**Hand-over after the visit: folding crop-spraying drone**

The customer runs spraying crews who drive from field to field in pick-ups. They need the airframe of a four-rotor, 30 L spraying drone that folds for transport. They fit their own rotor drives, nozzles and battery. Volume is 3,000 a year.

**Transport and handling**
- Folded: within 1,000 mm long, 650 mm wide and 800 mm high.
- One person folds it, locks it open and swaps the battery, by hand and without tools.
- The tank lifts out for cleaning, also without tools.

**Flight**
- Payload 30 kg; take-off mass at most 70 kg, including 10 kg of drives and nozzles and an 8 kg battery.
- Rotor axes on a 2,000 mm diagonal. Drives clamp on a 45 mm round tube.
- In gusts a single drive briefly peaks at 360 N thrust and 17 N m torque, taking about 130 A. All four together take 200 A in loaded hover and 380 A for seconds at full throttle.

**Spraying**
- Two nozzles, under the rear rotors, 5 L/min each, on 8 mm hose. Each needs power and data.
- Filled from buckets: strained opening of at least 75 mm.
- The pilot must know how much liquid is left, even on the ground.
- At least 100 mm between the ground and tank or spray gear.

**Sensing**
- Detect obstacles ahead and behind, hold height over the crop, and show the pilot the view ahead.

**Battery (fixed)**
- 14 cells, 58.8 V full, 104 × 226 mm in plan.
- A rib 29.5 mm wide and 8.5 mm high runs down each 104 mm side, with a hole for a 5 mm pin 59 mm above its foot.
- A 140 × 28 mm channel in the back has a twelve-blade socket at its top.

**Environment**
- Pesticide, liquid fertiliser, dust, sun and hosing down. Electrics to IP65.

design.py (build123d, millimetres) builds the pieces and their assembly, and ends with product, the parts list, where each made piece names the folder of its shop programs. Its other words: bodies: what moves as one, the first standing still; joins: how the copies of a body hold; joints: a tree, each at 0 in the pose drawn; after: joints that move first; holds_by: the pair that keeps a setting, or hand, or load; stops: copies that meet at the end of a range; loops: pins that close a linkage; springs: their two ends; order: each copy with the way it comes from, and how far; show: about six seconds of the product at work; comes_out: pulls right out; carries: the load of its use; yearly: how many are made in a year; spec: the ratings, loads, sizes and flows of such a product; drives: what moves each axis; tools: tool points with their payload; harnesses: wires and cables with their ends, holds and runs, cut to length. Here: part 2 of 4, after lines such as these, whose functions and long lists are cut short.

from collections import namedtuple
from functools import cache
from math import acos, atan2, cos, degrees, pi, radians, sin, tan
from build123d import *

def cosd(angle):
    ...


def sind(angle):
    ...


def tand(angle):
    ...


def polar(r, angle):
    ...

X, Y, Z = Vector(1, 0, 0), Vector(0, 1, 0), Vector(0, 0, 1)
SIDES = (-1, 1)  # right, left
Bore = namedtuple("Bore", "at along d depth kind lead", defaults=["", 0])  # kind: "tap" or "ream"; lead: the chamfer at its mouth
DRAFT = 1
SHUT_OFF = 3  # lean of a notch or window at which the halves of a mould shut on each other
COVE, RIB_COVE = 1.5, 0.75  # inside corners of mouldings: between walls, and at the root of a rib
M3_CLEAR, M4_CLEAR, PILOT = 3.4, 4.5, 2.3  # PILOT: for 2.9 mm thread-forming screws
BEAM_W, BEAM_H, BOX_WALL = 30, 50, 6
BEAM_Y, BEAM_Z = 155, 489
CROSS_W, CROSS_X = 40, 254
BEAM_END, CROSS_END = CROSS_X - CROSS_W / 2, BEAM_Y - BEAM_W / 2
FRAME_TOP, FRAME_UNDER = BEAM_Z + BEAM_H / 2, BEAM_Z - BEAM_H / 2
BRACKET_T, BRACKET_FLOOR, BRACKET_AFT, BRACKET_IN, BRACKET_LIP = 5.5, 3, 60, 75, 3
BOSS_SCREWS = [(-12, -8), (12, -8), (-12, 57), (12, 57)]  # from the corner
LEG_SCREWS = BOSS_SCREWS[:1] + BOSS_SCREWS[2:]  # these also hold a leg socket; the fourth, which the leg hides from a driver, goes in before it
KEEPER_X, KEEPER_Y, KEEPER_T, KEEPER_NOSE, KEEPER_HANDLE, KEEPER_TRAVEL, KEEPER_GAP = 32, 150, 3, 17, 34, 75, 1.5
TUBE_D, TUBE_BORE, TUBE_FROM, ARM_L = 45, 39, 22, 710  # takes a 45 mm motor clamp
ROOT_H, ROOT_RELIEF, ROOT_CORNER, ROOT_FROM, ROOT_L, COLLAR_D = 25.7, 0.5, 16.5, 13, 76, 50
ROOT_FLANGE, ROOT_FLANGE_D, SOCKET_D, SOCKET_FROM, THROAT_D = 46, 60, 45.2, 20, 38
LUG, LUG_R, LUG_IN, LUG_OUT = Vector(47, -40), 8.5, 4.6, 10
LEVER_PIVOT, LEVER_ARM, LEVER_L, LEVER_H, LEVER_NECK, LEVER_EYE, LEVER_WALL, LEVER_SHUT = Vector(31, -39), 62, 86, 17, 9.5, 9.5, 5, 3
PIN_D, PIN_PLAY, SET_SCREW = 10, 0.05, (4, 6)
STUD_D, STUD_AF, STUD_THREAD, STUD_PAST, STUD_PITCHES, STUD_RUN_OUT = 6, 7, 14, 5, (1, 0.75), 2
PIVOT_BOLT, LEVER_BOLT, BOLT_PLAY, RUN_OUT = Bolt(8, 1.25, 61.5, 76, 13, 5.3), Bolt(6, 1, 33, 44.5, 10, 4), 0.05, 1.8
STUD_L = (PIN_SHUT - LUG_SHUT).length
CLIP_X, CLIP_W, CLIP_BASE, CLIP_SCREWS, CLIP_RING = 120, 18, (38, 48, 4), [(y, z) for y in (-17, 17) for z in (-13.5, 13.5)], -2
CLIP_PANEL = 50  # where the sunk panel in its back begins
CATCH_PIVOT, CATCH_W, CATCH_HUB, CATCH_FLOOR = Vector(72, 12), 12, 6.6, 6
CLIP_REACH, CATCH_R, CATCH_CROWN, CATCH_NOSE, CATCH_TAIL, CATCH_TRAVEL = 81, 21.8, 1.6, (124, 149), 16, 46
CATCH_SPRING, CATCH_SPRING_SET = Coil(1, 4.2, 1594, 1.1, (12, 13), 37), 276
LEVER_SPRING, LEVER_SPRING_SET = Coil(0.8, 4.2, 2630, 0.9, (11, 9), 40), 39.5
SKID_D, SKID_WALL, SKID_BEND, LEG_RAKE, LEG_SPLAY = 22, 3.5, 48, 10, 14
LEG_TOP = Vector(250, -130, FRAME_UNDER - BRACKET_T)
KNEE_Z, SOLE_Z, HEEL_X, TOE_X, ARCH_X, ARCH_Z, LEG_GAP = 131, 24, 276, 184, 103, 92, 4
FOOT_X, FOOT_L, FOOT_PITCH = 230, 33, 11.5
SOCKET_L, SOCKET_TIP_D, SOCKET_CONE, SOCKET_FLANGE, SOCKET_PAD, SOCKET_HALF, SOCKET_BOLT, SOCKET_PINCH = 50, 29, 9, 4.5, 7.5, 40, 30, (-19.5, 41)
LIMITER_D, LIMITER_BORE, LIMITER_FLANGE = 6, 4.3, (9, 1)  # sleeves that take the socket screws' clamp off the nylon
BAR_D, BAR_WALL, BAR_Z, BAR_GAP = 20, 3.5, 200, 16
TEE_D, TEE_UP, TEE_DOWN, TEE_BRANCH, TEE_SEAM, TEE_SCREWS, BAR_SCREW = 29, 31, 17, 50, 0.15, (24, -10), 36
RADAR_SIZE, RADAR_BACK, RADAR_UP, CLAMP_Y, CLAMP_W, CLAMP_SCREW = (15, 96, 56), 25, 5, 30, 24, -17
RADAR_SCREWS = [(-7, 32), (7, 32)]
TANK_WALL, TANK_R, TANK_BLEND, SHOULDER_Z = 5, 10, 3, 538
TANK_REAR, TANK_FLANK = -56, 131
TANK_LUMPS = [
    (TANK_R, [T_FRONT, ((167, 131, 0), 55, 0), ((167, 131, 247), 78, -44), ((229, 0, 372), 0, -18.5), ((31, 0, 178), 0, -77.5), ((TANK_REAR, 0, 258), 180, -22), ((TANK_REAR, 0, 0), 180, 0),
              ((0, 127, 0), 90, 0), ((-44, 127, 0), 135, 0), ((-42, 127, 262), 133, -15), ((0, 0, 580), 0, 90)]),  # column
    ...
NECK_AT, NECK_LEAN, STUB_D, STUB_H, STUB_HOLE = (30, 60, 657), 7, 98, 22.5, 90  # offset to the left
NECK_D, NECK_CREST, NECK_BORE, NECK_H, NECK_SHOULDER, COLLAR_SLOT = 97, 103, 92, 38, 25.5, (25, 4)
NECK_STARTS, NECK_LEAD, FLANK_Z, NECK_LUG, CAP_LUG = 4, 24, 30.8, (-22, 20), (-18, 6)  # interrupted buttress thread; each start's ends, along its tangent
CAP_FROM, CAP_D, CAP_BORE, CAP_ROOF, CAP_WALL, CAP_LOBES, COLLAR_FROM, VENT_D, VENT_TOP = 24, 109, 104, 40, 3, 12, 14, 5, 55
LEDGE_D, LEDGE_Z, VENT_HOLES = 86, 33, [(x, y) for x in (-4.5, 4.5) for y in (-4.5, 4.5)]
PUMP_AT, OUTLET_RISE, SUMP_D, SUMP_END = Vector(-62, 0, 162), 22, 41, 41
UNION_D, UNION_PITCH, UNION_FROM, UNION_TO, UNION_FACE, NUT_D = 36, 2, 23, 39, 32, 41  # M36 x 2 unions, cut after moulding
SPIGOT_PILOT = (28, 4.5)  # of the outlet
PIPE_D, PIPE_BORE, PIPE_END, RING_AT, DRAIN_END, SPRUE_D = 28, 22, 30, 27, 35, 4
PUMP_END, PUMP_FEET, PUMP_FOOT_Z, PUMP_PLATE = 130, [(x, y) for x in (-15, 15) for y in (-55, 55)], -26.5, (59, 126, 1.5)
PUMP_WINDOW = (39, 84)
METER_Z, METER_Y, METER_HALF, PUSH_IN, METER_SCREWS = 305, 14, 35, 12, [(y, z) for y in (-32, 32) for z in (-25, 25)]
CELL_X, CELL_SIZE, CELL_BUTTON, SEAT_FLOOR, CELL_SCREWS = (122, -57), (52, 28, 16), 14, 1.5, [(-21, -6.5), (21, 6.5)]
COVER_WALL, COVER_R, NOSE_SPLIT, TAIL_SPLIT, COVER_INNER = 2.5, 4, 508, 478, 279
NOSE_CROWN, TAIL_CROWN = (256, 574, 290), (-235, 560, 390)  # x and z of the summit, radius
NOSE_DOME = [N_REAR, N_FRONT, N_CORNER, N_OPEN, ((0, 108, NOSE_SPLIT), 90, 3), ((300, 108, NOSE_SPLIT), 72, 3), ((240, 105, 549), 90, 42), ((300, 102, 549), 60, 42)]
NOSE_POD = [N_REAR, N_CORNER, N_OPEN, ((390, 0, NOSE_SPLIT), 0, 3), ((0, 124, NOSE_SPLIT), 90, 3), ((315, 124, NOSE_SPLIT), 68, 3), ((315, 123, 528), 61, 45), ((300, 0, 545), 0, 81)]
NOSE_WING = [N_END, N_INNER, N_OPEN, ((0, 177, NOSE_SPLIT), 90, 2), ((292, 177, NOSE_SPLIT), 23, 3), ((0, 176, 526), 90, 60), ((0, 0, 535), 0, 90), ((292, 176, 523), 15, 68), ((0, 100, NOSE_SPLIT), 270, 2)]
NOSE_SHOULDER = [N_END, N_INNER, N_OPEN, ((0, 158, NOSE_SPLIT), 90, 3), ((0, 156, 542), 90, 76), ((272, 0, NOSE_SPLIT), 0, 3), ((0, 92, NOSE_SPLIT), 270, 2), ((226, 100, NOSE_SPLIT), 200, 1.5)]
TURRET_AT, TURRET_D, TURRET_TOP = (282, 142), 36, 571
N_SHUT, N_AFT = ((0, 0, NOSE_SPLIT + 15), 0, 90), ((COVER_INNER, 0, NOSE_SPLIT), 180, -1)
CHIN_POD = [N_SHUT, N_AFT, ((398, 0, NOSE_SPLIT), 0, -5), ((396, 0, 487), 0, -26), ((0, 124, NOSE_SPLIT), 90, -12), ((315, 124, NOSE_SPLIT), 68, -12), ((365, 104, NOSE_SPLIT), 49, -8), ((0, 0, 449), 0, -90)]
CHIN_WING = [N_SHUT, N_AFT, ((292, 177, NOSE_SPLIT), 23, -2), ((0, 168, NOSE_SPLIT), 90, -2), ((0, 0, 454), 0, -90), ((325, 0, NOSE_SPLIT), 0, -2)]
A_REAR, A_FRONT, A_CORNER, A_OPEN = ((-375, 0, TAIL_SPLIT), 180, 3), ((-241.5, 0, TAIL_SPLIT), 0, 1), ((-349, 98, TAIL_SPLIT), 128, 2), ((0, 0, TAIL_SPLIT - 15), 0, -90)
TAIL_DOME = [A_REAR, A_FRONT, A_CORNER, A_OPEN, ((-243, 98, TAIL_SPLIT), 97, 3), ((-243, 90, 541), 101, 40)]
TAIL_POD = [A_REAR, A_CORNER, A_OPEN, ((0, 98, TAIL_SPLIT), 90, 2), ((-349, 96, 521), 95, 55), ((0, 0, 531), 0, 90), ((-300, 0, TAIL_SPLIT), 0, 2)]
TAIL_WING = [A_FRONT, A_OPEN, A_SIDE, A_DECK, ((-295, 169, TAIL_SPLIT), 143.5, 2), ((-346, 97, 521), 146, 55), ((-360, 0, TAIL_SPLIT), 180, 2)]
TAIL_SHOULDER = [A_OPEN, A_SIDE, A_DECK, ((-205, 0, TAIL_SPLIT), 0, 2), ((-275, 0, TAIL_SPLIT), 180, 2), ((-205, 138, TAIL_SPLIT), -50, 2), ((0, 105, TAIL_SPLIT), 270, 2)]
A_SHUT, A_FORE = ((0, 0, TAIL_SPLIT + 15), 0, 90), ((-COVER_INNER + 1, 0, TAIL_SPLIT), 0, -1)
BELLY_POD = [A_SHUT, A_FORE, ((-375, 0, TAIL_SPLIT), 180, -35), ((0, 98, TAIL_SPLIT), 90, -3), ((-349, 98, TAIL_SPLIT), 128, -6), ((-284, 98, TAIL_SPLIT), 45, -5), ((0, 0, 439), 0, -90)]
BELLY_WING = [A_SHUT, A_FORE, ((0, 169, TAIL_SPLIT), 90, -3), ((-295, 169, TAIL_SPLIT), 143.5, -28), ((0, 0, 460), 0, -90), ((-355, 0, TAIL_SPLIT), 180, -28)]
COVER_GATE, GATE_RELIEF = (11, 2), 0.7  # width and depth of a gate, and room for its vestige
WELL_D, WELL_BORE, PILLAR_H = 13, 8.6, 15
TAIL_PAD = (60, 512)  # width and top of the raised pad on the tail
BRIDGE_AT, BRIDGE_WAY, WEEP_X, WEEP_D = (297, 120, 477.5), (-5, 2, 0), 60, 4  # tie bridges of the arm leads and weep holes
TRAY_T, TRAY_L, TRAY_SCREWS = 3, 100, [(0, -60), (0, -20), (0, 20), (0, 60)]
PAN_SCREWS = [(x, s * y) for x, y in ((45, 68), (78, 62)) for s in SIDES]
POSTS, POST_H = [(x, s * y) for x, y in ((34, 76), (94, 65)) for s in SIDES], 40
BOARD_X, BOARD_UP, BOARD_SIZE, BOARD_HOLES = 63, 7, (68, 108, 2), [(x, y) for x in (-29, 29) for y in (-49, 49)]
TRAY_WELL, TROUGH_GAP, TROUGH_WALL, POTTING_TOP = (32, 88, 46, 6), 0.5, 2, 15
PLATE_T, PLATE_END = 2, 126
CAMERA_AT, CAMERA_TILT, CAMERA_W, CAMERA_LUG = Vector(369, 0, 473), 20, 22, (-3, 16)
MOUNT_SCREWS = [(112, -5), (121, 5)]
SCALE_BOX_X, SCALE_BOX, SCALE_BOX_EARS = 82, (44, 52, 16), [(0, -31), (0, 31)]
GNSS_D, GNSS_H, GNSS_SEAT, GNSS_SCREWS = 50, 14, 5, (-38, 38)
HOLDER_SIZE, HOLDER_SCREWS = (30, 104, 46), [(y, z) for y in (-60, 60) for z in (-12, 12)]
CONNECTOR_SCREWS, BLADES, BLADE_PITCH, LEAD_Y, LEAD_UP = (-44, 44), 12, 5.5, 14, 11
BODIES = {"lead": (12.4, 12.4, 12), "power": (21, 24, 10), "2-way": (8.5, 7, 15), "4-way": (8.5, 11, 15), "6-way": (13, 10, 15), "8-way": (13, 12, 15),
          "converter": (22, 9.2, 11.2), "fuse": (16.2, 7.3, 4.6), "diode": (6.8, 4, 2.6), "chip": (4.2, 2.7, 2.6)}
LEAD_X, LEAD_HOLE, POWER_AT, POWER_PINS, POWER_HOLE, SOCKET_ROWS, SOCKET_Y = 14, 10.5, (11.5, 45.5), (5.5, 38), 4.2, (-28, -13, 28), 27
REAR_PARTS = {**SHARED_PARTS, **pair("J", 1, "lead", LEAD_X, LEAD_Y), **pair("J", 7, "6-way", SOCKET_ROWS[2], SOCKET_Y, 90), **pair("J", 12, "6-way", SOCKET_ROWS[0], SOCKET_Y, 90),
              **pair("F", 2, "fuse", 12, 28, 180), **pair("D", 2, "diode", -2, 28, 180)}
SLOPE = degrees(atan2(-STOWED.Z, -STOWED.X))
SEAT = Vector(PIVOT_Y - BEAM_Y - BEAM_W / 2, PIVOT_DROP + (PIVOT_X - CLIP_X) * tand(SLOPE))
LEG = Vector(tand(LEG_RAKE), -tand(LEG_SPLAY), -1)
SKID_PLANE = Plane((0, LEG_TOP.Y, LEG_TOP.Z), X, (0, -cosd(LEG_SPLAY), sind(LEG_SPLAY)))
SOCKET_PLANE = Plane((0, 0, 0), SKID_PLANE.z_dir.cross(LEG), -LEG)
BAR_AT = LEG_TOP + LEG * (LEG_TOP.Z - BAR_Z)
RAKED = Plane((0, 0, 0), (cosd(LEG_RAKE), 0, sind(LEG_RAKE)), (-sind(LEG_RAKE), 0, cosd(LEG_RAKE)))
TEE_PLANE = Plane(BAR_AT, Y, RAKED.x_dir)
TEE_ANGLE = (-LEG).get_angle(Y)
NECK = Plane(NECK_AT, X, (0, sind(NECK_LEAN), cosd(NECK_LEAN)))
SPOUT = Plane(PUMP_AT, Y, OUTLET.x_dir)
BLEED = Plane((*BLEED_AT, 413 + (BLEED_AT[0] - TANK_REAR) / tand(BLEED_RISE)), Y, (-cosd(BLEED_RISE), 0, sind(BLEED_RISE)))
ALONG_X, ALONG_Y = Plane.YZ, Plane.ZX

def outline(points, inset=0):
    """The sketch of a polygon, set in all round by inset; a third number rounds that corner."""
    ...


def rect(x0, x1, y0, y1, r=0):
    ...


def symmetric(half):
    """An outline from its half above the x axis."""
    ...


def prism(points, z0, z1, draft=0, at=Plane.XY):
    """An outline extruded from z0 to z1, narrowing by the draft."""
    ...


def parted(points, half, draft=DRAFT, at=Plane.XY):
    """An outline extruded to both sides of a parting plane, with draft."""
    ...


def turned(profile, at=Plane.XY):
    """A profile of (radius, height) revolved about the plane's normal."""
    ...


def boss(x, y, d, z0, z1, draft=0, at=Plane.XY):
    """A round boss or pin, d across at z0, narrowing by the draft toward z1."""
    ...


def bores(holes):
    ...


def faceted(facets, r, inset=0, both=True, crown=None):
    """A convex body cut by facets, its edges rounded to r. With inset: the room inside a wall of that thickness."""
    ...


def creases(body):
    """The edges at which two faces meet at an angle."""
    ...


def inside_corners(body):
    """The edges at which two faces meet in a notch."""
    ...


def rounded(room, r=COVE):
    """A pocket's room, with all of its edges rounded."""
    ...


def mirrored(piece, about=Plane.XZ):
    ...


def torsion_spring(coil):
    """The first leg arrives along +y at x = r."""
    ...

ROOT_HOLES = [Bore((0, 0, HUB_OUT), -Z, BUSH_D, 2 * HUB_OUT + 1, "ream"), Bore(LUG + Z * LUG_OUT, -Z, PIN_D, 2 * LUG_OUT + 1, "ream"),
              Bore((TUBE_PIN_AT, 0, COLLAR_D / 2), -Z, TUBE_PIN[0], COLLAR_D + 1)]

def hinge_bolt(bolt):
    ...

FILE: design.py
def make_lever_bolt():
    return hinge_bolt(LEVER_BOLT)


PIN_HOLES = [Bore((PIN_D / 2, 0, 0), -X, STUD_D, PIN_D + 3, "tap")]
SET_HOLES = [Bore((0, 0, LUG_OUT), -Z, SET_SCREW[0], LUG_OUT, "tap")]


def cross_pin(half, holes):
    with BuildPart() as part:
        Cylinder((PIN_D - PIN_PLAY) / 2, 2 * half, rotation=(0, 0, 90))
        chamfer(part.edges().filter_by(GeomType.CIRCLE), 0.5)
        add(bores(holes), mode=Mode.SUBTRACT)
    return part.part


def make_lug_pin():
    return cross_pin(LUG_OUT, PIN_HOLES + SET_HOLES)


def make_lever_pin():
    return cross_pin(LEVER_NECK, PIN_HOLES)


def make_latch_stud():
    """A strut, M6 in the lug pin and M6 fine in the lever pin. With the lever open, a spanner lengthens it by 0.25 a turn, until shutting takes 100 N at the tab;
    the set screw in the lug pin then locks it. As drawn it pushes with 1.6 kN when shut. Peak thrust and rotor torque make that 3.5 kN in a rear arm and 0.8 kN in a front one: no joint comes slack."""
    end = STUD_L / 2 + STUD_PAST
    hexagon = end - STUD_THREAD
    with BuildPart() as part:
        with BuildSketch():
            RegularPolygon(STUD_AF / 2, 6, major_radius=False)
        extrude(amount=hexagon)
        add(turned([(0, hexagon), (STUD_D / 2, hexagon), (STUD_D / 2, end - 0.7), (STUD_D / 2 - 0.7, end), (0, end)]))
        mirror(about=Plane.XY)
    return part.part


def make_lever_spring():
    """It bears on the fork and on the heel of the lever's web, and urges the lever shut."""
    return torsion_spring(LEVER_SPRING)


def make_cable_ring():
    r = THROAT_D / 2
    with BuildPart() as part:
        add(turned([(r - 2, ROOT_FROM, 0.8), (r, ROOT_FROM, 0.5), (r, SOCKET_FROM), (r + 3, SOCKET_FROM), (r + 3, TUBE_FROM), (r - 2, TUBE_FROM, 0.8)]))
    return part.part


def make_arm_tube():
    with BuildPart() as part:
        add(turned(rect(TUBE_BORE / 2, TUBE_D / 2, TUBE_FROM, ARM_L), ALONG_X))
        add(bores(ROOT_HOLES[2:]), mode=Mode.SUBTRACT)
    return part.part


CLIP_CHEEK = CLIP_W / 2 - 0.3
CLIP_NAPE = [(20, SEAT.Y + 33.5), (6, SEAT.Y + 8, 10), (0, CLIP_BASE[1] / 2)]  # from the crest of the jaw down to the base
CLIP_HOLES = [Bore(CATCH_PIVOT + Z * (CLIP_W / 2 + 0.5), -Z, 3.2, CLIP_W + 3)]


@cache
def clip_moulding():
    """The mould opens along x. The seat is waisted, so that one clip takes a rising or a falling tube."""
    wide, high, thick = CLIP_BASE
    r, mouth = TUBE_D / 2 + 0.1, CLIP_REACH + 4
    with BuildSketch() as seat:
        Circle(r)
        Polygon((0, 0), polar(r, -91), polar(r, -91) + polar(60, -1), polar(r, 104) + polar(60, 14), polar(r, 104), align=None)
    heel, toe = Vector(6, 1.2 - high / 2), Vector(CLIP_REACH - 1, CATCH_FLOOR - 2.3)
    crest, nape = (Vector(point[:2]) for point in CLIP_NAPE[:2])
    back, flank = Plane(heel, z_dir=(toe - heel).cross(Z)), CLIP_W / 2 + 0.3
    with BuildPart() as panel:  # sunk round a ring
        add([prism(rect(-7.5, 3.2, s * 1, s * 7, 0.5), mouth, 30, 0.6, ALONG_X) for s in SIDES])
        add(boss(CLIP_RING, 0, 9, 30, mouth, 0.6, ALONG_X), mode=Mode.SUBTRACT)
        add(boss(CLIP_RING, 0, 5, mouth, 30, 0.6, ALONG_X))
        split(bisect_by=back.offset(-1))
        split(bisect_by=ALONG_X.offset(CLIP_PANEL))  # a square end, which leaves no thin lip
    with BuildPart() as coring:
        add([prism(rect(-7.5, 3.8, s * 0.8, s * 7), -2, mouth, 0.6, ALONG_X) for s in SIDES])
        split(bisect_by=back.offset(-2.8), keep=Keep.BOTTOM)
    with BuildPart() as jaw_coring:
        add(prism(rect(54, 72.5, -6.8, 6.8), 50, 0, 0.6, ALONG_X))
        split(bisect_by=Plane(nape, z_dir=(crest - nape).cross(Z)).offset(3.2))
    with BuildPart() as part:
        add(prism(rect(-30, 90, -CLIP_W / 2 - 0.4, CLIP_W / 2 + 0.4), 0, mouth, 0.6, ALONG_X))
        add(prism([(0, 1 - high / 2), heel, (toe.X, toe.Y, 1.5), (CLIP_REACH, 30), (44, SEAT.Y + 30.5, 2), *CLIP_NAPE], -20, 20), mode=Mode.INTERSECT)
        add(prism(rect(-high / 2, high / 2, -wide / 2, wide / 2, 4), 0, thick, 2, ALONG_X))
        add(prism(symmetric([(1, flank + 3), (thick, flank + 3), (thick, flank, 2), (thick + 3, flank - 0.2)]), -12.5, 12.5, at=Plane.XZ))  # coves on the base, between the screws' heads
        for s in SIDES:
            extrude(Pos(SEAT) * Rot(s * SLOPE, 0, 0) * seat.sketch, 30, both=True, mode=Mode.SUBTRACT)
        add(rounded(prism(rect(CATCH_FLOOR - 0.1, 28, -CATCH_W / 2 - 0.6, CATCH_W / 2 + 0.6), mouth, thick, 0.6, ALONG_X), 0.9), mode=Mode.SUBTRACT)  # room of the catch, whose tail clears the corners
        add([*(rounded(prism(rect(-21, -9, s * 1, s * 7), mouth, thick - 1, 0.6, ALONG_X)) for s in SIDES), panel.part, rounded(coring.part, RIB_COVE)], mode=Mode.SUBTRACT)
        add([prism(rect(-high / 2 - 2, -15, s * 1, s * 7), mouth, 2 * thick, 0.6, ALONG_X) for s in SIDES], mode=Mode.SUBTRACT)  # the lowest pockets' wall ends square
        for y0, y1, floor in ((30, 41.5, 6), (43, 52.5, 9)):  # coring of the seat
            add(rounded(prism(rect(y0, y1, -6.8, 6.8), 50, floor, 0.6, ALONG_X)), mode=Mode.SUBTRACT)
        add(rounded(jaw_coring.part), mode=Mode.SUBTRACT)
        add([boss(y, z, M4_CLEAR, 0, thick, -DRAFT, ALONG_X) for y, z in CLIP_SCREWS], mode=Mode.SUBTRACT)
    return part.part


def make_arm_clip():
    with BuildPart() as part:
        add(clip_moulding())
        add(bores(CLIP_HOLES), mode=Mode.SUBTRACT)
    return part.part


def make_arm_catch():
    """About its pivot. The tube pushes the nose aside on its way in; on its way out it bears on the nose's crowned end, in line with the pivot, until a thumb lifts the tail."""
    top, under = (polar(CATCH_R, angle) for angle in CATCH_NOSE)
    half, floor = CATCH_W / 2, CATCH_FLOOR - CATCH_PIVOT.Y
    nose = [(2.6, 5.6), top, polar(CATCH_R + 2, sum(CATCH_NOSE) / 2), under]
    tail = [(5.5, floor), (CATCH_TAIL, floor, 1), (CATCH_TAIL, floor + 3.5, 1), (5.5, floor + 3.8)]
    with BuildPart() as part:
        add(prism([*tail, (5.4, 2.5, 3), *nose, (-6, -1, 3), (-2, -5.4, 4)], 0, -half, DRAFT))
        add([prism([*nose, (2, 5)], 0, half, DRAFT), prism(tail, 0, half, DRAFT), boss(0, 0, CATCH_HUB, 0, half, 0.5)])  # the spring lies between these, round the hub
        add(turned([(0, -half), (CATCH_R - CATCH_CROWN, -half), (CATCH_R, 0), (CATCH_R - CATCH_CROWN, half), (0, half)]), mode=Mode.INTERSECT)
        for s in SIDES:
            add([boss(0, 0, 3.1, 0, s * half, -0.5), prism(rect(13.5 if s > 0 else 6, 18, -1.3, 1.3, 1.1), s * half, s * 1.5, 2, Plane.XY.rotated((0, 0, 133)))], mode=Mode.SUBTRACT)  # bore and coring
    return part.part


def make_catch_spring():
    return torsion_spring(CATCH_SPRING)


# ---------------------------------------------------------------- Landing gear


def skid_corners():
    """The centre line in the skid's plane, from the front leg's top to the rear one's."""
    top, knee = LEG_TOP + LEG.normalized() * LEG_GAP, LEG_TOP + LEG * (LEG_TOP.Z - KNEE_Z)
    half = [(x, (z - LEG_TOP.Z) / cosd(LEG_SPLAY)) for x, z in ((top.X, top.Z), (knee.X, KNEE_Z), (HEEL_X, SOLE_Z), (TOE_X, SOLE_Z), (ARCH_X, ARCH_Z))]
    return [Vector(x, y) for x, y in half] + [Vector(-x, y) for x, y in half[::-1]]


def skid_holes():
    up, normal, r = -LEG.normalized(), TEE_PLANE.z_dir, SKID_D / 2
    front = [Bore(LEG_TOP - up * SOCKET_BOLT + SKID_PLANE.z_dir * r, -SKID_PLANE.z_dir, 4.2, SKID_D + 3), *(Bore(BAR_AT + up * s - normal * (face * r), normal * face, 3, 6.5, "tap") for s in TEE_SCREWS for face in SIDES)]
    local = [(SKID_PLANE.to_local_coords(h.at), SKID_PLANE.to_local_coords(SKID_PLANE.origin + h.along), h) for h in front]
    return [h._replace(at=Vector(end * at.X, at.Y, at.Z), along=Vector(end * way.X, way.Y, way.Z)) for end in SIDES for at, way, h in local]


def make_skid():
    with BuildPart() as part:
        with BuildLine() as path:
            FilletPolyline(*skid_corners(), radius=SKID_BEND)
        with BuildSketch(Plane(path.line @ 0, Z.cross(path.line % 0) + Z, path.line % 0)):
            Circle(SKID_D / 2)
            Circle(SKID_D / 2 - SKID_WALL, mode=Mode.SUBTRACT)
        sweep()
        add(bores(skid_holes()), mode=Mode.SUBTRACT)
    return part.part


def make_foot():
    r, end = SKID_D / 2, FOOT_L / 2
    ribs = [p for k in (-1, 0, 1) for p in ((18.5, k * FOOT_PITCH - 4.5), (SOLE_Z, k * FOOT_PITCH - 1.6, 1), (SOLE_Z, k * FOOT_PITCH + 1.6, 1), (18.5, k * FOOT_PITCH + 4.5))]
    with BuildPart() as part:
        add(turned([(r - 0.5, 8 - end), (r + 0.6, -end), (r + 3, -end), *ribs, (r + 3, end), (r + 0.6, end), (r - 0.5, end - 8)]))
    return part.part


SOCKET_FLAT = 16  # the cross bolt's head and nut bear this far from the leg's axis
*SOCKET_SCREWS, SOCKET_PEG = [(CROSS_X + x - LEG_TOP.X, y - BEAM_Y - LEG_TOP.Y) for x, y in LEG_SCREWS + BOSS_SCREWS[1:2]]  # the fourth screw's head stands in a hole of the flange
SOCKET_HOLES = [*(Bore((x, y, 0), -Z, LIMITER_D, SOCKET_PAD + 3) for x, y in SOCKET_SCREWS), Bore((*SOCKET_PEG, 0), -Z, 8, SOCKET_FLANGE + 3),
                Bore(SOCKET_PLANE.from_local_coords((0, -SOCKET_FLAT, -SOCKET_BOLT)), SOCKET_PLANE.y_dir, 4.2, 2 * SOCKET_FLAT + 3),
                Bore(SOCKET_PLANE.from_local_coords((SOCKET_PINCH[0], -5, -SOCKET_PINCH[1])), SOCKET_PLANE.y_dir, M3_CLEAR, 13)]


def socket_bore():
    return boss(0, 0, SKID_D + 0.06, -SOCKET_L, 12, -0.5, SOCKET_PLANE)


@cache
def socket_moulding():
    """The mould opens along the leg."""
    tip = SOCKET_TIP_D / 2
    wide = lambda z: tip + (SOCKET_L + z) * tand(SOCKET_CONE)
    corners = [SOCKET_PLANE.to_local_coords(Vector(x, y)) for x, y, _ in rect(-22, 24, 1 - SOCKET_HALF, SOCKET_HALF)]
    with BuildPart() as flange:
        add(prism([(p.X, p.Y, 7) for p in corners], 20, -25, DRAFT, SOCKET_PLANE))
        split(bisect_by=Plane.XY.offset(-SOCKET_FLANGE))
        add([boss(x, y, LIMITER_FLANGE[0] + 1, -SOCKET_PAD, 0.5 - SOCKET_FLANGE, -19) for x, y in SOCKET_SCREWS])
    with BuildPart() as coring:
        add(turned([(0, 12), (wide(12) - 3.2, 12), (wide(-39) - 3.2, -39), (0, -39)], SOCKET_PLANE))
        add(prism(rect(-40, 40, -13.3, 13.3), 12, -40, 0.6, SOCKET_PLANE), mode=Mode.INTERSECT)
        for angle, half in ((0, 1.5), (50, 1.5), (90, 3.5), (135, 1.5), (180, 4.2), (225, 1.5), (270, 3.5), (310, 1.5)):  # ribs that bear on the leg
            add(SOCKET_PLANE.location * Rot(0, 0, angle) * prism(rect(5, 40, -half, half), -40, 13, 0.6), mode=Mode.SUBTRACT)
    with BuildPart() as part:
        add(turned([(0, -SOCKET_L), (tip, -SOCKET_L, 1), (wide(12), 12), (0, 12)], SOCKET_PLANE))
        flat = SOCKET_FLAT + (12 + SOCKET_BOLT - 4) * tand(0.6)
        add(prism(rect(-40, 40, -flat, flat), 12, -SOCKET_L, 0.6, SOCKET_PLANE), mode=Mode.INTERSECT)
        add(prism(rect(-24.5, -5, -5.5, 5.5, 1.5), 12, -SOCKET_L, 0.6, SOCKET_PLANE))  # clamp fin
        add(flange.part)
        split(bisect_by=Plane.XY, keep=Keep.BOTTOM)
        add(socket_bore(), mode=Mode.SUBTRACT)
        add(coring.part, mode=Mode.SUBTRACT)
        add([boss(0, 0, 2.4, 5, -3, 0.6, Plane((x, y, -3), z_dir=-LEG)) for x, y in SOCKET_SCREWS], mode=Mode.SUBTRACT)  # pilots of the screw holes
        add(prism(rect(-30, -5, -1.5, 1.5), -SOCKET_L, -1, 0.6, SOCKET_PLANE), mode=Mode.SUBTRACT)  # slit
    return part.part


@cache
def make_leg_socket_a():
    with BuildPart() as part:
        add(socket_moulding())
        add(bores(SOCKET_HOLES), mode=Mode.SUBTRACT)
    return part.part


def make_leg_socket_b():
    return mirrored(make_leg_socket_a())


TEE_LEG = Plane((0, 0, 0), Z.cross(polar(1, TEE_ANGLE)), polar(1, TEE_ANGLE))
TEE_SPOTS = [(polar(s, TEE_ANGLE), TEE_D / 2 + 0.5) for s in TEE_SCREWS] + [(Vector(BAR_SCREW, 0), BAR_D / 2 + 4)]


def tee_bores():
    reach = 2 * TEE_BRANCH
    return [boss(0, 0, SKID_D, -reach, reach, at=TEE_LEG), boss(0, 0, BAR_D, 0, reach, at=ALONG_X)]


@cache
def make_tee_half_a():
    # Two shells make a tee, which in one piece would need an angled core
    r = BAR_D / 2 + 3.3
    with BuildPart() as part:
        add(turned([(0, -0.5 - TEE_DOWN), (TEE_D / 2, 0.5 - TEE_DOWN, 1), (TEE_D / 2, TEE_UP - 0.5, 1), (0, TEE_UP + 0.5)], TEE_LEG))
        add(turned([(0, 0), (r, 0), (r, TEE_BRANCH - 7), (r + 1.2, TEE_BRANCH - 6), (r + 1.2, TEE_BRANCH, 1), (0, TEE_BRANCH + 0.5)], ALONG_X))
        add(prism(rect(TEE_BRANCH - 1, TEE_BRANCH + 0.3, 0, r), 0, 2.9))  # gate pad
        add([boss(at.X, at.Y, 8.5, high, 8, -5) for at, high in TEE_SPOTS])
        add(tee_bores(), mode=Mode.SUBTRACT)
        add([boss(at.X, at.Y, M3_CLEAR, 8, high, -DRAFT) for at, high in TEE_SPOTS], mode=Mode.SUBTRACT)
        split(bisect_by=Plane.XY.offset(TEE_SEAM))
    return part.part


def make_tee_half_b():
    return mirrored(make_tee_half_a(), Plane.XY)


BAR_END = -BAR_AT.Y - BAR_GAP
BAR_HOLES = [Bore((-face * BAR_D / 2, s * (BAR_AT.Y + BAR_SCREW), 0), X * face, 3, 6.5, "tap") for s in SIDES for face in SIDES]


def make_crossbar():
    with BuildPart() as part:
        add(turned(rect(BAR_D / 2 - BAR_WALL, BAR_D / 2, -BAR_END, BAR_END), ALONG_Y))
        add(bores(BAR_HOLES), mode=Mode.SUBTRACT)
    return part.part


CLAMP_TOP, CLAMP_UNDER = 5, -6
CLAMP_HOLES = [Bore((CLAMP_SCREW, 0, CLAMP_TOP), -Z, M4_CLEAR, 14), *(Bore(RAKED.from_local_coords((RADAR_BACK, y, z)), -RAKED.x_dir, M3_CLEAR, 6) for y, z in RADAR_SCREWS)]


@cache
def clamp_moulding():
    """A slit ring round the crossbar, with an upright for the radar. The mould opens along the bar."""
    half, side = CLAMP_W / 2, Plane((0, 0, 0), RAKED.x_dir, -Y)
    with BuildPart() as part:
        add([boss(0, 0, BAR_D + 7, 0, s * half, 0.6, side) for s in SIDES])
        add(parted([(RADAR_BACK, 41, 1), (RADAR_BACK - 4, 41, 1), (RADAR_BACK - 4, 1.6), (8, 1.6), (8, -1.6), (RADAR_BACK - 4, -1.6), (RADAR_BACK - 4, -15, 1), (RADAR_BACK, -15, 1)], half, 0.6, side))
        fillet(inside_corners(part.part), COVE)
        add(parted([(RADAR_BACK - 2, 39.8), (15, 39.8), (5, 8), (5, -11), (RADAR_BACK - 2, -14)], 1.25, 2, side))  # web
        fillet([e for e in inside_corners(part.part) if abs(e.center().Y) > 1], 1)
        add(parted(rect(CLAMP_SCREW - 5, -8, CLAMP_UNDER, CLAMP_TOP, 1), 7, 0.6, Plane.XZ))  # ears
        fillet(inside_corners(part.part).filter_by_position(Axis.X, CLAMP_SCREW, 0), 1)  # clear of the screw's head
        add([boss(0, 0, BAR_D, 0, s * half, -0.5, side) for s in SIDES], mode=Mode.SUBTRACT)
        add([prism(rect(-30, -5, -1.3, 0.7), s * half, 0, 0.6, Plane.XZ) for s in SIDES], mode=Mode.SUBTRACT)  # slit
    return part.part


def make_radar_clamp():
    with BuildPart() as part:
        add(clamp_moulding())
        add(bores(CLAMP_HOLES), mode=Mode.SUBTRACT)
    return part.part


# ---------------------------------------------------------------- Tank

INSERT_HOLES = [Bore((TANK_REAR, y, METER_Z + z), X, 10, 10) for y, z in METER_SCREWS]
TANK_HOLES = [Bore(NECK.from_local_coords((0, 0, STUB_H)), -NECK.z_dir, STUB_HOLE, 35), Bore(SPOUT.from_local_coords((0, 0, SUMP_END)), SPOUT.z_dir, SPIGOT_PILOT[0], 16, lead=1.5), Bore(BLEED.origin, -BLEED.z_dir, 8, 10),
              *INSERT_HOLES]


@cache
def tank_body(inset=0):
    with BuildPart() as part:
        for r, facets in TANK_LUMPS:
            add(faceted(facets, r, inset))
        add(boss(0, 0, STUB_D - 2 * inset, -20, 2 * STUB_H, at=NECK))
        fillet(creases(part.part).filter_by_position(Axis.Z, 0, NECK_AT[2] + STUB_H), TANK_BLEND + inset)
        add(boss(0, 0, STUB_D + 2, STUB_H - inset, 3 * STUB_H, at=NECK), mode=Mode.SUBTRACT)
        add(boss(0, 0, SUMP_D - 1.9 * inset, SUMP_END + inset, 140, at=SPOUT))
    return part.part


def make_tank():
    with BuildPart() as part:
        add(tank_body())
        add(tank_body(TANK_WALL), mode=Mode.SUBTRACT)
        add(bores(TANK_HOLES), mode=Mode.SUBTRACT)
    return part.part


# ---------------------------------------------------------------- Covers

NOSE_WELLS = [(CROSS_X + BOSS_SCREWS[2][0], side * (BEAM_Y - BOSS_SCREWS[2][1]), FRAME_TOP + BRACKET_T + PILLAR_H) for side in SIDES]
SNOUT_WELLS = [(376, side * 74, NOSE_SPLIT) for side in SIDES]
TAIL_WELLS = [(-CROSS_X - x, y, FRAME_UNDER + POST_H) for x, y in POSTS[:2]]
LENS = Plane(CAMERA_AT, Y, (cosd(CAMERA_TILT), 0, -sind(CAMERA_TILT)))
DECK = FRAME_TOP + BRACKET_T + 2.4  # the covers clear the corner screws here
PAN_SILL = FRAME_UNDER - TRAY_T - 0.5  # a pan's rim under the radar bracket


def nose_lumps(lumps, inset):
    """Joined, and on the outside with a cove in each valley between them."""
    with BuildPart() as part:
        for lump in lumps:
            add(lump)
        if not inset:
            split(bisect_by=Plane.XY.offset(NOSE_SPLIT - 1))
            fillet(inside_corners(part.part), COVER_WALL / 2)
    return part.part


@cache
def nose_body(inset=0):
    r, top = TURRET_D / 2 - inset, TURRET_TOP - inset
    turret = Pos(*TURRET_AT) * turned([(0, NOSE_SPLIT - 10), (r + 1, NOSE_SPLIT - 10), (r - 2, top, COVER_R - inset), (0, top)])
    with BuildPart() as part:
        add(nose_lumps([*(faceted(facets, COVER_R, inset, both=False) for facets in (NOSE_WING, NOSE_SHOULDER)), turret], inset))
        mirror(about=Plane.XZ)
        add(nose_lumps([faceted(NOSE_POD, COVER_R, inset), faceted(NOSE_DOME, COVER_R, inset, crown=NOSE_CROWN)], inset))
    return part.part

@cache
def tail_body(inset=0):
    with BuildPart() as part:
        add(faceted(TAIL_SHOULDER, COVER_R, inset, both=False))
        mirror(about=Plane.XZ)
        add(faceted(TAIL_WING, COVER_R, inset))
        add(faceted(TAIL_POD, COVER_R, inset))
        add(faceted(TAIL_DOME, COVER_R, inset, crown=TAIL_CROWN))
    return part.part


def upper_cover(body, split_z, wells):
    """A shell above its parting, with a screw well down to each of (x, y, z, hole)."""
    with BuildPart() as room:
        add(body(COVER_WALL))
        add([boss(x, y, WELL_D, z, z + 80, -DRAFT) for x, y, z, _ in wells], mode=Mode.SUBTRACT)
    with BuildPart() as part:
        add(body())
        split(bisect_by=Plane.XY.offset(split_z))
        add(room.part, mode=Mode.SUBTRACT)
        for x, y, z, d in wells:
            add(boss(x, y, WELL_BORE, z + COVER_WALL, z + 80, -DRAFT), mode=Mode.SUBTRACT)
            add(boss(x, y, d, z, z + 4, -DRAFT), mode=Mode.SUBTRACT)
    return part.part


def nose_notches():
    """Over the frame, over the forks, and for the load cells' leads."""
    return [prism(rect(160, 250, -172, 172), NOSE_SPLIT - 1, DECK, SHUT_OFF), prism(rect(214, 287, -200, 200), NOSE_SPLIT - 1, DECK, SHUT_OFF),
            *(prism(rect(180, 200, s * 142, s * 153), NOSE_SPLIT, DECK + 8, SHUT_OFF) for s in SIDES)]


def tail_notches():
    """Over the frame, over the forks, and for the battery connector."""
    return [prism(rect(-260, -180, -200, 200), TAIL_SPLIT - 1, DECK, SHUT_OFF), *(prism(rect(-COVER_INNER - 1.5, -250, s * 150, s * 200), TAIL_SPLIT - 1, DECK, SHUT_OFF) for s in SIDES),
            prism(rect(-255, -230, -32, 32), DECK - 1, FRAME_TOP + 20, SHUT_OFF)]


def make_nose_cover():
    with BuildPart() as part:
        add(upper_cover(nose_body, NOSE_SPLIT, [(*w, M4_CLEAR) for w in NOSE_WELLS] + [(*w, M3_CLEAR) for w in SNOUT_WELLS]))
        add(nose_notches(), mode=Mode.SUBTRACT)
    return part.part


def make_tail_cover():
    with BuildPart() as part:
        add(upper_cover(tail_body, TAIL_SPLIT, [(*w, M3_CLEAR) for w in TAIL_WELLS]))
        x = A_REAR[0][0]
        add(prism(rect(x + 0.1, x + 2.4, -TAIL_PAD[0] / 2, TAIL_PAD[0] / 2), TAIL_SPLIT, TAIL_PAD[1], 0.6))
        add(tail_notches(), mode=Mode.SUBTRACT)
    return part.part


def pan_notches(split_z, end):
    """For the cross member and for the radar bracket; and at the far end a relief for the vestige of the cover's gate."""
    return [*(prism(rect(end * 250, end * (COVER_INNER + 9), -half, half), split_z + 1, z, SHUT_OFF) for half, z in ((150, PAN_SILL + 5.5), (86, PAN_SILL))),
            prism(rect(end * 365, end * 405, -COVER_GATE[0] / 2 - 2, COVER_GATE[0] / 2 + 2), split_z + 1, split_z - GATE_RELIEF, 30)]


def tie_bridges(end):
    return [Plane((end * BRIDGE_AT[0], s * BRIDGE_AT[1], 0), (end * BRIDGE_WAY[0], s * BRIDGE_WAY[1], 0), Z) for s in SIDES]


def tie_windows(end):
    """A finger of the mould forms each bridge's eye through the pan's floor."""
    return [prism(rect(-3, 3, -2.8, 2.8), BRIDGE_AT[2] - 3, BRIDGE_AT[2] - 25, -SHUT_OFF, bridge) for bridge in tie_bridges(end)]


def lower_cover(lumps, inner, split_z, end):
    """A pan under the nose (end 1) or tail (-1), open toward the frame at x = inner, with bosses up to the radar bracket."""
    floor, wing = (at[2] + COVER_WALL for facets in lumps for at, _, rise in facets if rise == -90)
    top, (wide, deep) = FRAME_UNDER - TRAY_T, COVER_GATE
    with BuildPart() as part:
        for facets in lumps:
            add(faceted(facets, COVER_R))
        split(bisect_by=Plane.XY.offset(split_z), keep=Keep.BOTTOM)
        fillet(inside_corners(part.part), COVER_WALL / 2)
        for facets in lumps:
            add(faceted(facets, COVER_R, COVER_WALL), mode=Mode.SUBTRACT)
        add(pan_notches(split_z, end), mode=Mode.SUBTRACT)
        add([boss(end * (CROSS_X + x), y, 6.2, top, floor - 1, -0.6) for x, y in PAN_SCREWS])
        fillet(inside_corners(part.part).group_by(Axis.Z)[0], RIB_COVE)
        add([boss(end * (CROSS_X + x), y, PILOT, top, floor + 0.5, 0.5) for x, y in PAN_SCREWS], mode=Mode.SUBTRACT)
        add([prism(rect(-6.5, 6.5, -2.5, 2.5), wing - 1, BRIDGE_AT[2], DRAFT, bridge) for bridge in tie_bridges(end)])
        add(tie_windows(end), mode=Mode.SUBTRACT)
        add(prism(rect(inner, inner + end * 2, -wide / 2 - 1, wide / 2 + 1), PAN_SILL, PAN_SILL - deep - 0.5, DRAFT))  # gate pad
        add(boss(end * (CROSS_X + WEEP_X), 0, WEEP_D, floor + 1, floor - 4, DRAFT), mode=Mode.SUBTRACT)
    return part.part


def chin_moulding():
    with BuildPart() as posts:
        add([boss(x, y, 7, z, 440, -1.5) for x, y, z in SNOUT_WELLS])
        add(faceted(CHIN_POD, COVER_R, COVER_WALL / 2), mode=Mode.INTERSECT)
    with BuildPart() as part:
        add(lower_cover([CHIN_POD, CHIN_WING], N_AFT[0][0], NOSE_SPLIT, 1))
        add(posts.part)
        for x, y, z in SNOUT_WELLS:
            add([boss(x, y, PILOT, z, z - 10, 0.5), boss(x, y, 3.6, z - 12, 440, -1.5)], mode=Mode.SUBTRACT)
    return part.part


LENS_HOLES = [Bore(LENS.from_local_coords((0, 0, 19)), -LENS.z_dir, 11, 9)]


def make_nose_pan():
    with BuildPart() as part:
        add(chin_moulding())
        add(bores(LENS_HOLES), mode=Mode.SUBTRACT)
    return part.part


def make_tail_pan():
    return lower_cover([BELLY_POD, BELLY_WING], A_FORE[0][0], TAIL_SPLIT, -1)


# ---------------------------------------------------------------- Filler and outlet


def grips(count, r, width, proud, z0, z1):
    """Ribs for the fingers round a cap or nut."""
    return [Rot(0, 0, 360 * k / count) * prism(rect(r - 1.5, r + proud, -width / 2, width / 2, 0.9), z0, z1, DRAFT) for k in range(count)]


def cap_bore(d, pitch, mouth, floor):
    """The profile of a thread's core as moulded: a lead-in, then the minor diameter with draft."""
    minor, inward = d / 2 - 0.54 * pitch, 1 if floor > mouth else -1
    return [(minor - 0.1, floor), (minor + 0.05, mouth + inward * (0.55 + 0.54 * pitch)), (d / 2 + 0.6, mouth)]


def screw_cap(moulding, d, mouth, floor):
    with BuildPart() as part:
        add(moulding)
        add(boss(0, 0, d, mouth, floor), mode=Mode.SUBTRACT)
    return part.part


THREAD_RAMP = degrees(atan2(NECK_LEAD, pi * (NECK_D - 2)))
FLANK = Plane((0, 0, FLANK_Z), X, (0, -sind(THREAD_RAMP), cosd(THREAD_RAMP)))
STARTS = [Rot(0, 0, 360 * k / NECK_STARTS) for k in range(NECK_STARTS)]
CAP_LUG_T = 2.8


def cap_window():
    """The finger of the mould that forms a lug's flank through the cap's roof, outside the seal."""
    inner, outer, top = NECK_D / 2 + 0.6, CAP_BORE / 2, CAP_ROOF + 10
    with BuildPart() as part:
        add(turned([(inner, CAP_FROM), (outer, CAP_FROM), (outer + 0.25, top), (inner - (top - CAP_FROM) * tand(SHUT_OFF), top)]))
        add(prism(rect(30, 60, CAP_LUG[0] - 0.2, CAP_LUG[1] + 0.2), CAP_FROM, top, -SHUT_OFF), mode=Mode.INTERSECT)
        split(bisect_by=FLANK.offset(-CAP_LUG_T / 2))
    return part.part


def make_filler_cap():
    """It is off in about half a turn. The ring under its roof carries the gasket and keeps the strainer down."""
    r, top, ring, tip = CAP_D / 2, CAP_ROOF + CAP_WALL, CAP_GASKET[1] / 2 + 1.1, NECK_D / 2 + 0.5
    on_circle = lambda r, y: ((r**2 - y**2) ** 0.5, y)
    ys = [CAP_LUG[0], sum(CAP_LUG) / 2, CAP_LUG[1]]
    lug = parted([on_circle(tip, ys[2]), (*on_circle(tip + 1.4, ys[1]), 40), on_circle(tip, ys[0]), *(on_circle(r - 1, y) for y in ys)], CAP_LUG_T / 2, 8, FLANK.offset(-CAP_LUG_T / 2))
    with BuildPart() as part:
        add(turned([(CAP_BORE / 2 - 0.2, CAP_ROOF), (CAP_BORE / 2 - 0.05, CAP_FROM), (r, CAP_FROM), (r - 0.3, top, 1.5), (VENT_D / 2, top + 3), (VENT_D / 2 + 0.1, CAP_ROOF + 3),
                    (ring - 2, CAP_ROOF), (ring - 1.8, LEDGE_Z + 1.5), (ring - 0.05, LEDGE_Z + 1.5), (ring, CAP_ROOF)]))
        add(grips(CAP_LOBES, r, 13, 1.2, CAP_FROM, top - 3.5))
        add([Rot(0, 0, 20) * prism(rect(s * 7, s * (r - 2), -1.5, 1.5, 1), top - 0.2, top + 4.5, 2) for s in SIDES])  # grip bar
        add([start * cap_window() for start in STARTS], mode=Mode.SUBTRACT)
        add([start * lug for start in STARTS])
        add([boss(*at, 3, CAP_ROOF, top + 5, -DRAFT) for at in VENT_HOLES], mode=Mode.SUBTRACT)
    return part.part


NECK_EYE, NECK_BEAD = NECK_CREST / 2 + 4.5, 1.2


def make_filler_neck():
    """It is spin-welded on the tank's stub. A post at the end of each start stops the cap when the bead, 1.5 wide, is a third into the foam: about 50 N."""
    r, root, crest, bore = STUB_D / 2, NECK_D / 2, NECK_CREST / 2, NECK_BORE / 2
    ledge = [(bore, LEDGE_Z), (LEDGE_D / 2, LEDGE_Z), (LEDGE_D / 2 + 0.1, LEDGE_Z - 2.5), (bore, LEDGE_Z - 2.5)]  # carries the strainer
    bead = [(root, NECK_H - NECK_BEAD), (bore + 1.9, NECK_H - NECK_BEAD), (bore + 1.6, NECK_H), (bore + 0.1, NECK_H)]
    with BuildPart() as start:
        add(turned([(root - 1.5, 0), (crest, 0), (crest - 0.1, 2.2), (root - 1.5, 3.5)], FLANK))
        add(prism(rect(30, 60, *NECK_LUG), -1, 5, at=FLANK), mode=Mode.INTERSECT)
    with BuildPart() as post:
        add(turned(rect(root - 1, crest - 0.6, NECK_SHOULDER - 1, NECK_H)))
        add(prism(rect(30, 60, NECK_LUG[0], CAP_LUG[0]), -10, 1, at=FLANK), mode=Mode.INTERSECT)
    with BuildPart() as part:
        add(turned([(r + 0.15, COLLAR_FROM), (crest, COLLAR_FROM), (crest, NECK_SHOULDER), (root, NECK_SHOULDER), *bead, *ledge, (bore + 0.2, STUB_H), (r + 0.05, STUB_H)]))
        add([turn * piece.part for turn in STARTS for piece in (start, post)])
        add(prism(symmetric([(crest - 1, 4.5), (NECK_EYE + 4, 4, 3.8)]), COLLAR_FROM, STUB_H - 1.5))  # eye for a tether
        add(boss(NECK_EYE, 0, 4, COLLAR_FROM, STUB_H - 1.5, DRAFT), mode=Mode.SUBTRACT)
        wide, high = COLLAR_SLOT
        add(prism(rect(-wide / 2, wide / 2, STUB_H - high - 0.3, STUB_H - 0.3, 1.9), crest, r - 3, DRAFT, Plane.XZ), mode=Mode.SUBTRACT)
    return part.part


def make_tank_lug():
    """A ledge with three gussets, welded on the tank's flank under a keeper."""
    proud = CROSS_END - TANK_FLANK - KEEPER_GAP
    with BuildPart() as part:
        add(prism(rect(-20, 20, -18, 0, 2), 0, proud, 0.5))
        add([prism(rect(s * 1.5, s * 17, -20, -4, 1), proud, 2.5, DRAFT) for s in SIDES], mode=Mode.SUBTRACT)
        split(bisect_by=Plane((0, -5, proud), z_dir=(0, 1, -3)))
    return part.part


def make_tank_seat():
    """A cup, welded under the tank's shoulder: it stands on a load cell's button and spreads the load into the wall."""
    r = CELL_BUTTON / 2 + 1  # play for the tank's growth in heat
    with BuildPart() as part:
        add(turned([(0, 0), (0, -SEAT_FLOOR), (r, -SEAT_FLOOR), (r + 0.1, -5.5), (r + 1.5, -7), (r + 2.9, -7), (r + 3, 0)]))
    return part.part


def make_outlet_spigot():
    """Its pilot is socket-welded into the sump until the shoulder seats; the bead stays in the countersink, so the union's face keeps its place."""
    long = SUMP_END - UNION_FACE
    with BuildPart() as part:
        add([flat_ring(UNION_D, PIPE_BORE, long), flat_ring(SPIGOT_PILOT[0], PIPE_BORE, long + SPIGOT_PILOT[1])])
    return part.part


def make_vent_valve():
    """A rubber umbrella, pulled into the cap by its tail. Its rim presses under the roof: it lets air in, and no spray liquid out."""
    r, under = VENT_D / 2, CAP_ROOF + 2.7
    with BuildPart() as part:
        add(turned([(0, under - 1.8), (r + 1, under - 1.8), (11, under - 0.7), (11, under), (r + 0.2, under), (r + 0.2, under + 3.25), (r + 1.2, under + 3.25), (r + 1.2, under + 4.2), (1.8, under + 7), (1.3, VENT_TOP, 0.8), (0, VENT_TOP + 0.1)]))
    return part.part


def flat_ring(d, bore, thick):
    with BuildPart() as part:
        with BuildSketch():
            Circle(d / 2)
            Circle(bore / 2, mode=Mode.SUBTRACT)
        extrude(amount=thick)
    return part.part


CAP_GASKET, UNION_GASKET, SQUEEZE = (NECK_D, 84, 3), (UNION_D, PIPE_BORE, 2), 0.3


def make_cap_gasket():
    return flat_ring(*CAP_GASKET)


def make_union_gasket():
    return flat_ring(*UNION_GASKET)


PORTS = [ALONG_X, Plane((0, 0, 0), X, -Y), Plane((0, 0, 0), X, Y)]  # to the tank, the right pump and the left one
DRAIN = Plane((0, 0, 0), Y, -X)
PORT_END = PIPE_END + SQUEEZE


def manifold_cores():
    """The cores from the drain and from both pumps; each has a shoulder that forms its pipe's end."""
    r, shoulder = PIPE_BORE / 2, lambda z: [(20, z), (22, z + 30), (0, z + 30)]
    through = turned([(0, -PORT_END), (r, -PORT_END), (r + 0.6, 19), (r + 3.3, 23), (r + 3.5, DRAIN_END), *shoulder(DRAIN_END)], DRAIN)
    return [through, *(turned([(0, 0), (r - 0.5, 0), (r, PORT_END), *shoulder(PORT_END)], port) for port in PORTS[1:])]


def make_manifold():
    r = PIPE_D / 2
    with BuildPart() as part:
        for port in PORTS:
            root = r + 0.8 * (port is PORTS[0])
            add(turned([(0, 0), (root, 0), (root, 18), (r, 19), (r, RING_AT - 1.1), (r - 1, RING_AT - 1), (r - 1, RING_AT + 1), (r, RING_AT + 1.1), (r, PORT_END), (0, PORT_END)], port))
        add(turned([(0, 0), (r + 0.8, 0), (r + 0.8, 17), (UNION_D / 2, 21), (UNION_D / 2, DRAIN_END - 0.6), (UNION_D / 2 - 0.6, DRAIN_END), (0, DRAIN_END)], DRAIN))
        add(boss(0, 0, SPRUE_D, UNION_D / 2, r, -2))  # stub of the sprue
        for core in manifold_cores():
            add(core, mode=Mode.SUBTRACT)
    return part.part


NUT_FLOOR, DRAIN_FLOOR = RING_AT - 1, DRAIN_END + UNION_GASKET[2] - SQUEEZE


def nut_moulding():
    r, bore = NUT_D / 2, PIPE_D / 2 + 0.15
    with BuildPart() as part:
        add(turned([*cap_bore(UNION_D, UNION_PITCH, UNION_TO, NUT_FLOOR), (r, UNION_TO), (r - 0.5, UNION_FROM, 1), (bore, UNION_FROM), (bore + 0.05, NUT_FLOOR)]))
        add(grips(16, r, 3.5, 1.3, UNION_TO, UNION_FROM + 1.5))
    return part.part


def make_union_nut():
    return screw_cap(nut_moulding(), UNION_D, UNION_TO, NUT_FLOOR)


def drain_moulding():
    r, floor = NUT_D / 2, DRAIN_FLOOR
    with BuildPart() as part:
        add(turned([*cap_bore(UNION_D, UNION_PITCH, UNION_FROM, floor), (r, UNION_FROM), (r - 0.5, floor + 2, 1), (16.5, floor + 2), (16.3, floor + 5), (14.5, floor + 5), (14.3, floor + 2.5), (0, floor + 2.5), (0, floor)]))
        add(grips(16, r, 3.5, 1.3, UNION_FROM, floor))
        add([Rot(0, 0, a) * prism(rect(-15, 15, -0.7, 0.7), floor + 2, floor + 4.5, 2) for a in (0, 60, 120)])
        add(turned([(7, floor + 2), (8.5, floor + 2), (8.4, floor + 4.5), (7.1, floor + 4.5)]))
    return part.part


def make_drain_cap():
    return screw_cap(drain_moulding(), UNION_D, UNION_FROM, DRAIN_FLOOR)


def make_pump_plate():
    with BuildPart() as part:
        with BuildSketch():
            RectangleRounded(*PUMP_PLATE[:2], 6)
            RectangleRounded(*PUMP_WINDOW, 6, mode=Mode.SUBTRACT)
            with Locations(*PUMP_FEET):
                Circle(M3_CLEAR / 2, mode=Mode.SUBTRACT)
        extrude(amount=PUMP_PLATE[2])
    return part.part


# ---------------------------------------------------------------- Carriers of the electrics


def round_board(by, r=0):
    long, wide = BOARD_SIZE[0] / 2 + by, BOARD_SIZE[1] / 2 + by
    return rect(BOARD_X - long, BOARD_X + long, -wide, wide, r)


def part_rooms(parts, by):
    """The room of each part on a board, in the tray's frame."""
    top, sizes = BOARD_UP + BOARD_SIZE[2], [(BODIES[kind], x, y, turn) for kind, x, y, turn in parts]
    return [Pos(BOARD_X + x, y) * Rot(0, 0, turn) * prism(rect(-w / 2 - by, w / 2 + by, -d / 2 - by, d / 2 + by), top - 0.1, top + h + by) for (w, d, h), x, y, turn in sizes]


def trough(top):
    x0, x1, half, deep = TRAY_WELL
    with BuildPart() as part:
        add([prism(round_board(TROUGH_GAP, 0.5), 0, top, -DRAFT), prism(rect(x0 + 2.7, x1 - 2.7, 2.7 - half, half - 2.7, 5.5), 0, -deep, 5)])
        add([boss(BOARD_X + x, y, 7, 0, BOARD_UP, DRAFT) for x, y in BOARD_HOLES], mode=Mode.SUBTRACT)
    return part.part


def make_radar_bracket():
    """The tray under a cross member's cover: it carries the pan, four tall posts, and the trough in which a board is potted. The power sockets dam the notches in its wall."""
    x0, x1, half, deep = TRAY_WELL
    with BuildPart() as part:
        add(prism(symmetric([(-12, 66, 5), (28, 66), (28, 83, 2), (50, 83, 8), (TRAY_L, 71, 5)]), 0, -TRAY_T, 2))
        add(prism(rect(x0, x1, -half, half, 8), -TRAY_T, -TRAY_T - deep, 5))  # sunken well
        add(prism(round_board(TROUGH_GAP + TROUGH_WALL + 0.3, 2.8), 0, POTTING_TOP + 1, DRAFT))
        add(trough(POTTING_TOP + 1), mode=Mode.SUBTRACT)
        wide = BODIES["power"][0] / 2 + 0.15
        add([Pos(BOARD_X + s * POWER_AT[0], 0) * prism(rect(-wide, wide, -60, 60), BOARD_UP + BOARD_SIZE[2] - 0.1, 20, -0.5) for s in SIDES], mode=Mode.SUBTRACT)
        for x, y in POSTS:
            add(boss(x, y, 9.5, 0, POST_H, DRAFT))
            add([boss(x, y, PILOT, POST_H, POST_H - 10, 0.5), boss(x, y, 5, -TRAY_T, POST_H - 13, DRAFT)], mode=Mode.SUBTRACT)
        add([boss(BOARD_X + x, y, PILOT, BOARD_UP, -1.2, 0.5) for x, y in BOARD_HOLES], mode=Mode.SUBTRACT)
        add([boss(x, y, d, -TRAY_T, 0, -DRAFT) for places, d in ((TRAY_SCREWS, M4_CLEAR), (PAN_SCREWS, M3_CLEAR)) for x, y in places], mode=Mode.SUBTRACT)
    return part.part


PLATE_OUTLINE = symmetric([(56, 60, 5), (30, 60, 4), (30, 82, 4), (44, 82, 4), (100, 70, 4), (PLATE_END, 20, 4)])  # open over the board's sockets
PLATE_HOLES = POSTS + MOUNT_SCREWS + [(SCALE_BOX_X + x, y) for x, y in SCALE_BOX_EARS]


def make_equipment_plate():
    with BuildPart() as part:
        with BuildSketch():
            add(outline(PLATE_OUTLINE))
            with Locations(*PLATE_HOLES):
                Circle(M3_CLEAR / 2, mode=Mode.SUBTRACT)
        extrude(amount=PLATE_T)
    return part.part


CAMERA_BOLT = CAMERA_AT + LENS.z_dir * CAMERA_LUG[0] + LENS.y_dir * CAMERA_LUG[1] - Vector(CROSS_X, 0, FRAME_UNDER)
MOUNT_W = 28
MOUNT_HOLES = [Bore(CAMERA_BOLT - Y * (MOUNT_W / 2), Y, 4.2, MOUNT_W + 3)]


@cache
def mount_moulding():
    x, half = CAMERA_BOLT.X, MOUNT_W / 2 + 0.1
    with BuildPart() as part:
        add(prism(rect(x - 11, x + 9, -half, half, 1.5), POST_H, CAMERA_BOLT.Z - 7, 0.6))
        add(prism(rect(x - 20, x + 20, -CAMERA_W / 2 - 0.15, CAMERA_W / 2 + 0.15), CAMERA_BOLT.Z - 7, POST_H - 3, 0.6), mode=Mode.SUBTRACT)
        add([boss(*at, 6.5, POST_H - 2, POST_H - 7, DRAFT) for at in MOUNT_SCREWS])
        add([boss(*at, PILOT, POST_H, POST_H - 7, 0.5) for at in MOUNT_SCREWS], mode=Mode.SUBTRACT)
    return part.part


def make_camera_mount():
    with BuildPart() as part:
        add(mount_moulding())
        add(bores(MOUNT_HOLES), mode=Mode.SUBTRACT)
    return part.part


def make_antenna_seat():
    with BuildPart() as part:
        add(prism(rect(-25, 25, -50, 50, 24), 0, GNSS_SEAT, 5))
        add(prism(rect(GNSS_D / 2 - 2, GNSS_D / 2, -2.5, 2.5), 0, 2, DRAFT))  # gate pad
        add(prism(rect(-22.5, 22.5, -47.5, 47.5, 21.5), 0, GNSS_SEAT - 2.5, 5), mode=Mode.SUBTRACT)
        for y in GNSS_SCREWS:
            add(boss(0, y, 7, 0, 3, -2))
            add(boss(0, y, M3_CLEAR + 0.2, 0, GNSS_SEAT, DRAFT), mode=Mode.SUBTRACT)
    return part.part


AERIAL_FEET = [Vector(CROSS_X + x - TURRET_AT[0], TURRET_AT[1] - BEAM_Y + y) for x, y in BOSS_SCREWS[1::2]]
AERIAL_HOLDER_T = 3


def make_aerial_holder():
    """A bridge between two screws of a corner bracket; turned over, it serves the other side."""
    a, b = AERIAL_FEET
    with BuildPart() as part:
        add(parted([(a.X - 6, a.Y - 6, 5), (a.X + 7, a.Y - 6, 5), (13, -8, 8), (13, 10, 8), (b.X + 7, b.Y + 6, 5), (b.X - 6, b.Y + 6, 5)], AERIAL_HOLDER_T / 2, 3))
        add([boss(at.X, at.Y, M4_CLEAR, 0, s * 2, -2) for at in (a, b, Vector(2, 0)) for s in SIDES], mode=Mode.SUBTRACT)
    return part.part


HOLDER_HOLES = [Bore((HOLDER_SIZE[0] / 2, y, BEAM_H / 2), -Z, M4_CLEAR, 7) for y in CONNECTOR_SCREWS]


@cache
def holder_moulding():
    """A ribbed shelf for the battery connector; its back lies on the rear cross member at x = 0."""
    deep, half, top = HOLDER_SIZE[0], HOLDER_SIZE[1] / 2, BEAM_H / 2
    with BuildPart() as part:
        add(prism(rect(-half, half, top - HOLDER_SIZE[2], top, 2), 0, deep, 0.5, ALONG_X))
        add(prism(rect(-half - 15, half + 15, -18.5, 18.5, 4), 0, 3, 2, ALONG_X))
        fillet(inside_corners(part.part).group_by(Axis.X)[-1], COVE)
        add([rounded(prism(rect(y0, y1, -30, top - 3.5), deep + 2, 3, DRAFT, ALONG_X)) for y0, y1 in ((3 - half, -19), (-16.5, 16.5), (19, half - 3))], mode=Mode.SUBTRACT)
        split(bisect_by=Plane((deep, 0, top - 8), z_dir=(-3, 0, 2)))
        add([boss(y, z, M4_CLEAR, 0, 3, -DRAFT, ALONG_X) for y, z in HOLDER_SCREWS], mode=Mode.SUBTRACT)
    return part.part


def make_connector_holder():
    with BuildPart() as part:
        add(holder_moulding())
        add(bores(HOLDER_HOLES), mode=Mode.SUBTRACT)
    return part.part


def bare_board(parts):
    with BuildPart() as part:
        with BuildSketch():
            Rectangle(*BOARD_SIZE[:2])
            with Locations(*BOARD_HOLES):
                Circle(1.6, mode=Mode.SUBTRACT)
            with GridLocations(2 * POWER_AT[0], 2 * POWER_PINS[1], 2, 2), GridLocations(2 * POWER_PINS[0], 1, 2, 1):
                Circle(POWER_HOLE / 2, mode=Mode.SUBTRACT)
            for kind, x, y, _ in parts.values():
                if kind == "lead":
                    with Locations((x, y)):
                        Circle(LEAD_HOLE / 2, mode=Mode.SUBTRACT)
        extrude(amount=BOARD_SIZE[2])
    return part.part


def make_distribution_board():
    return bare_board(REAR_PARTS)
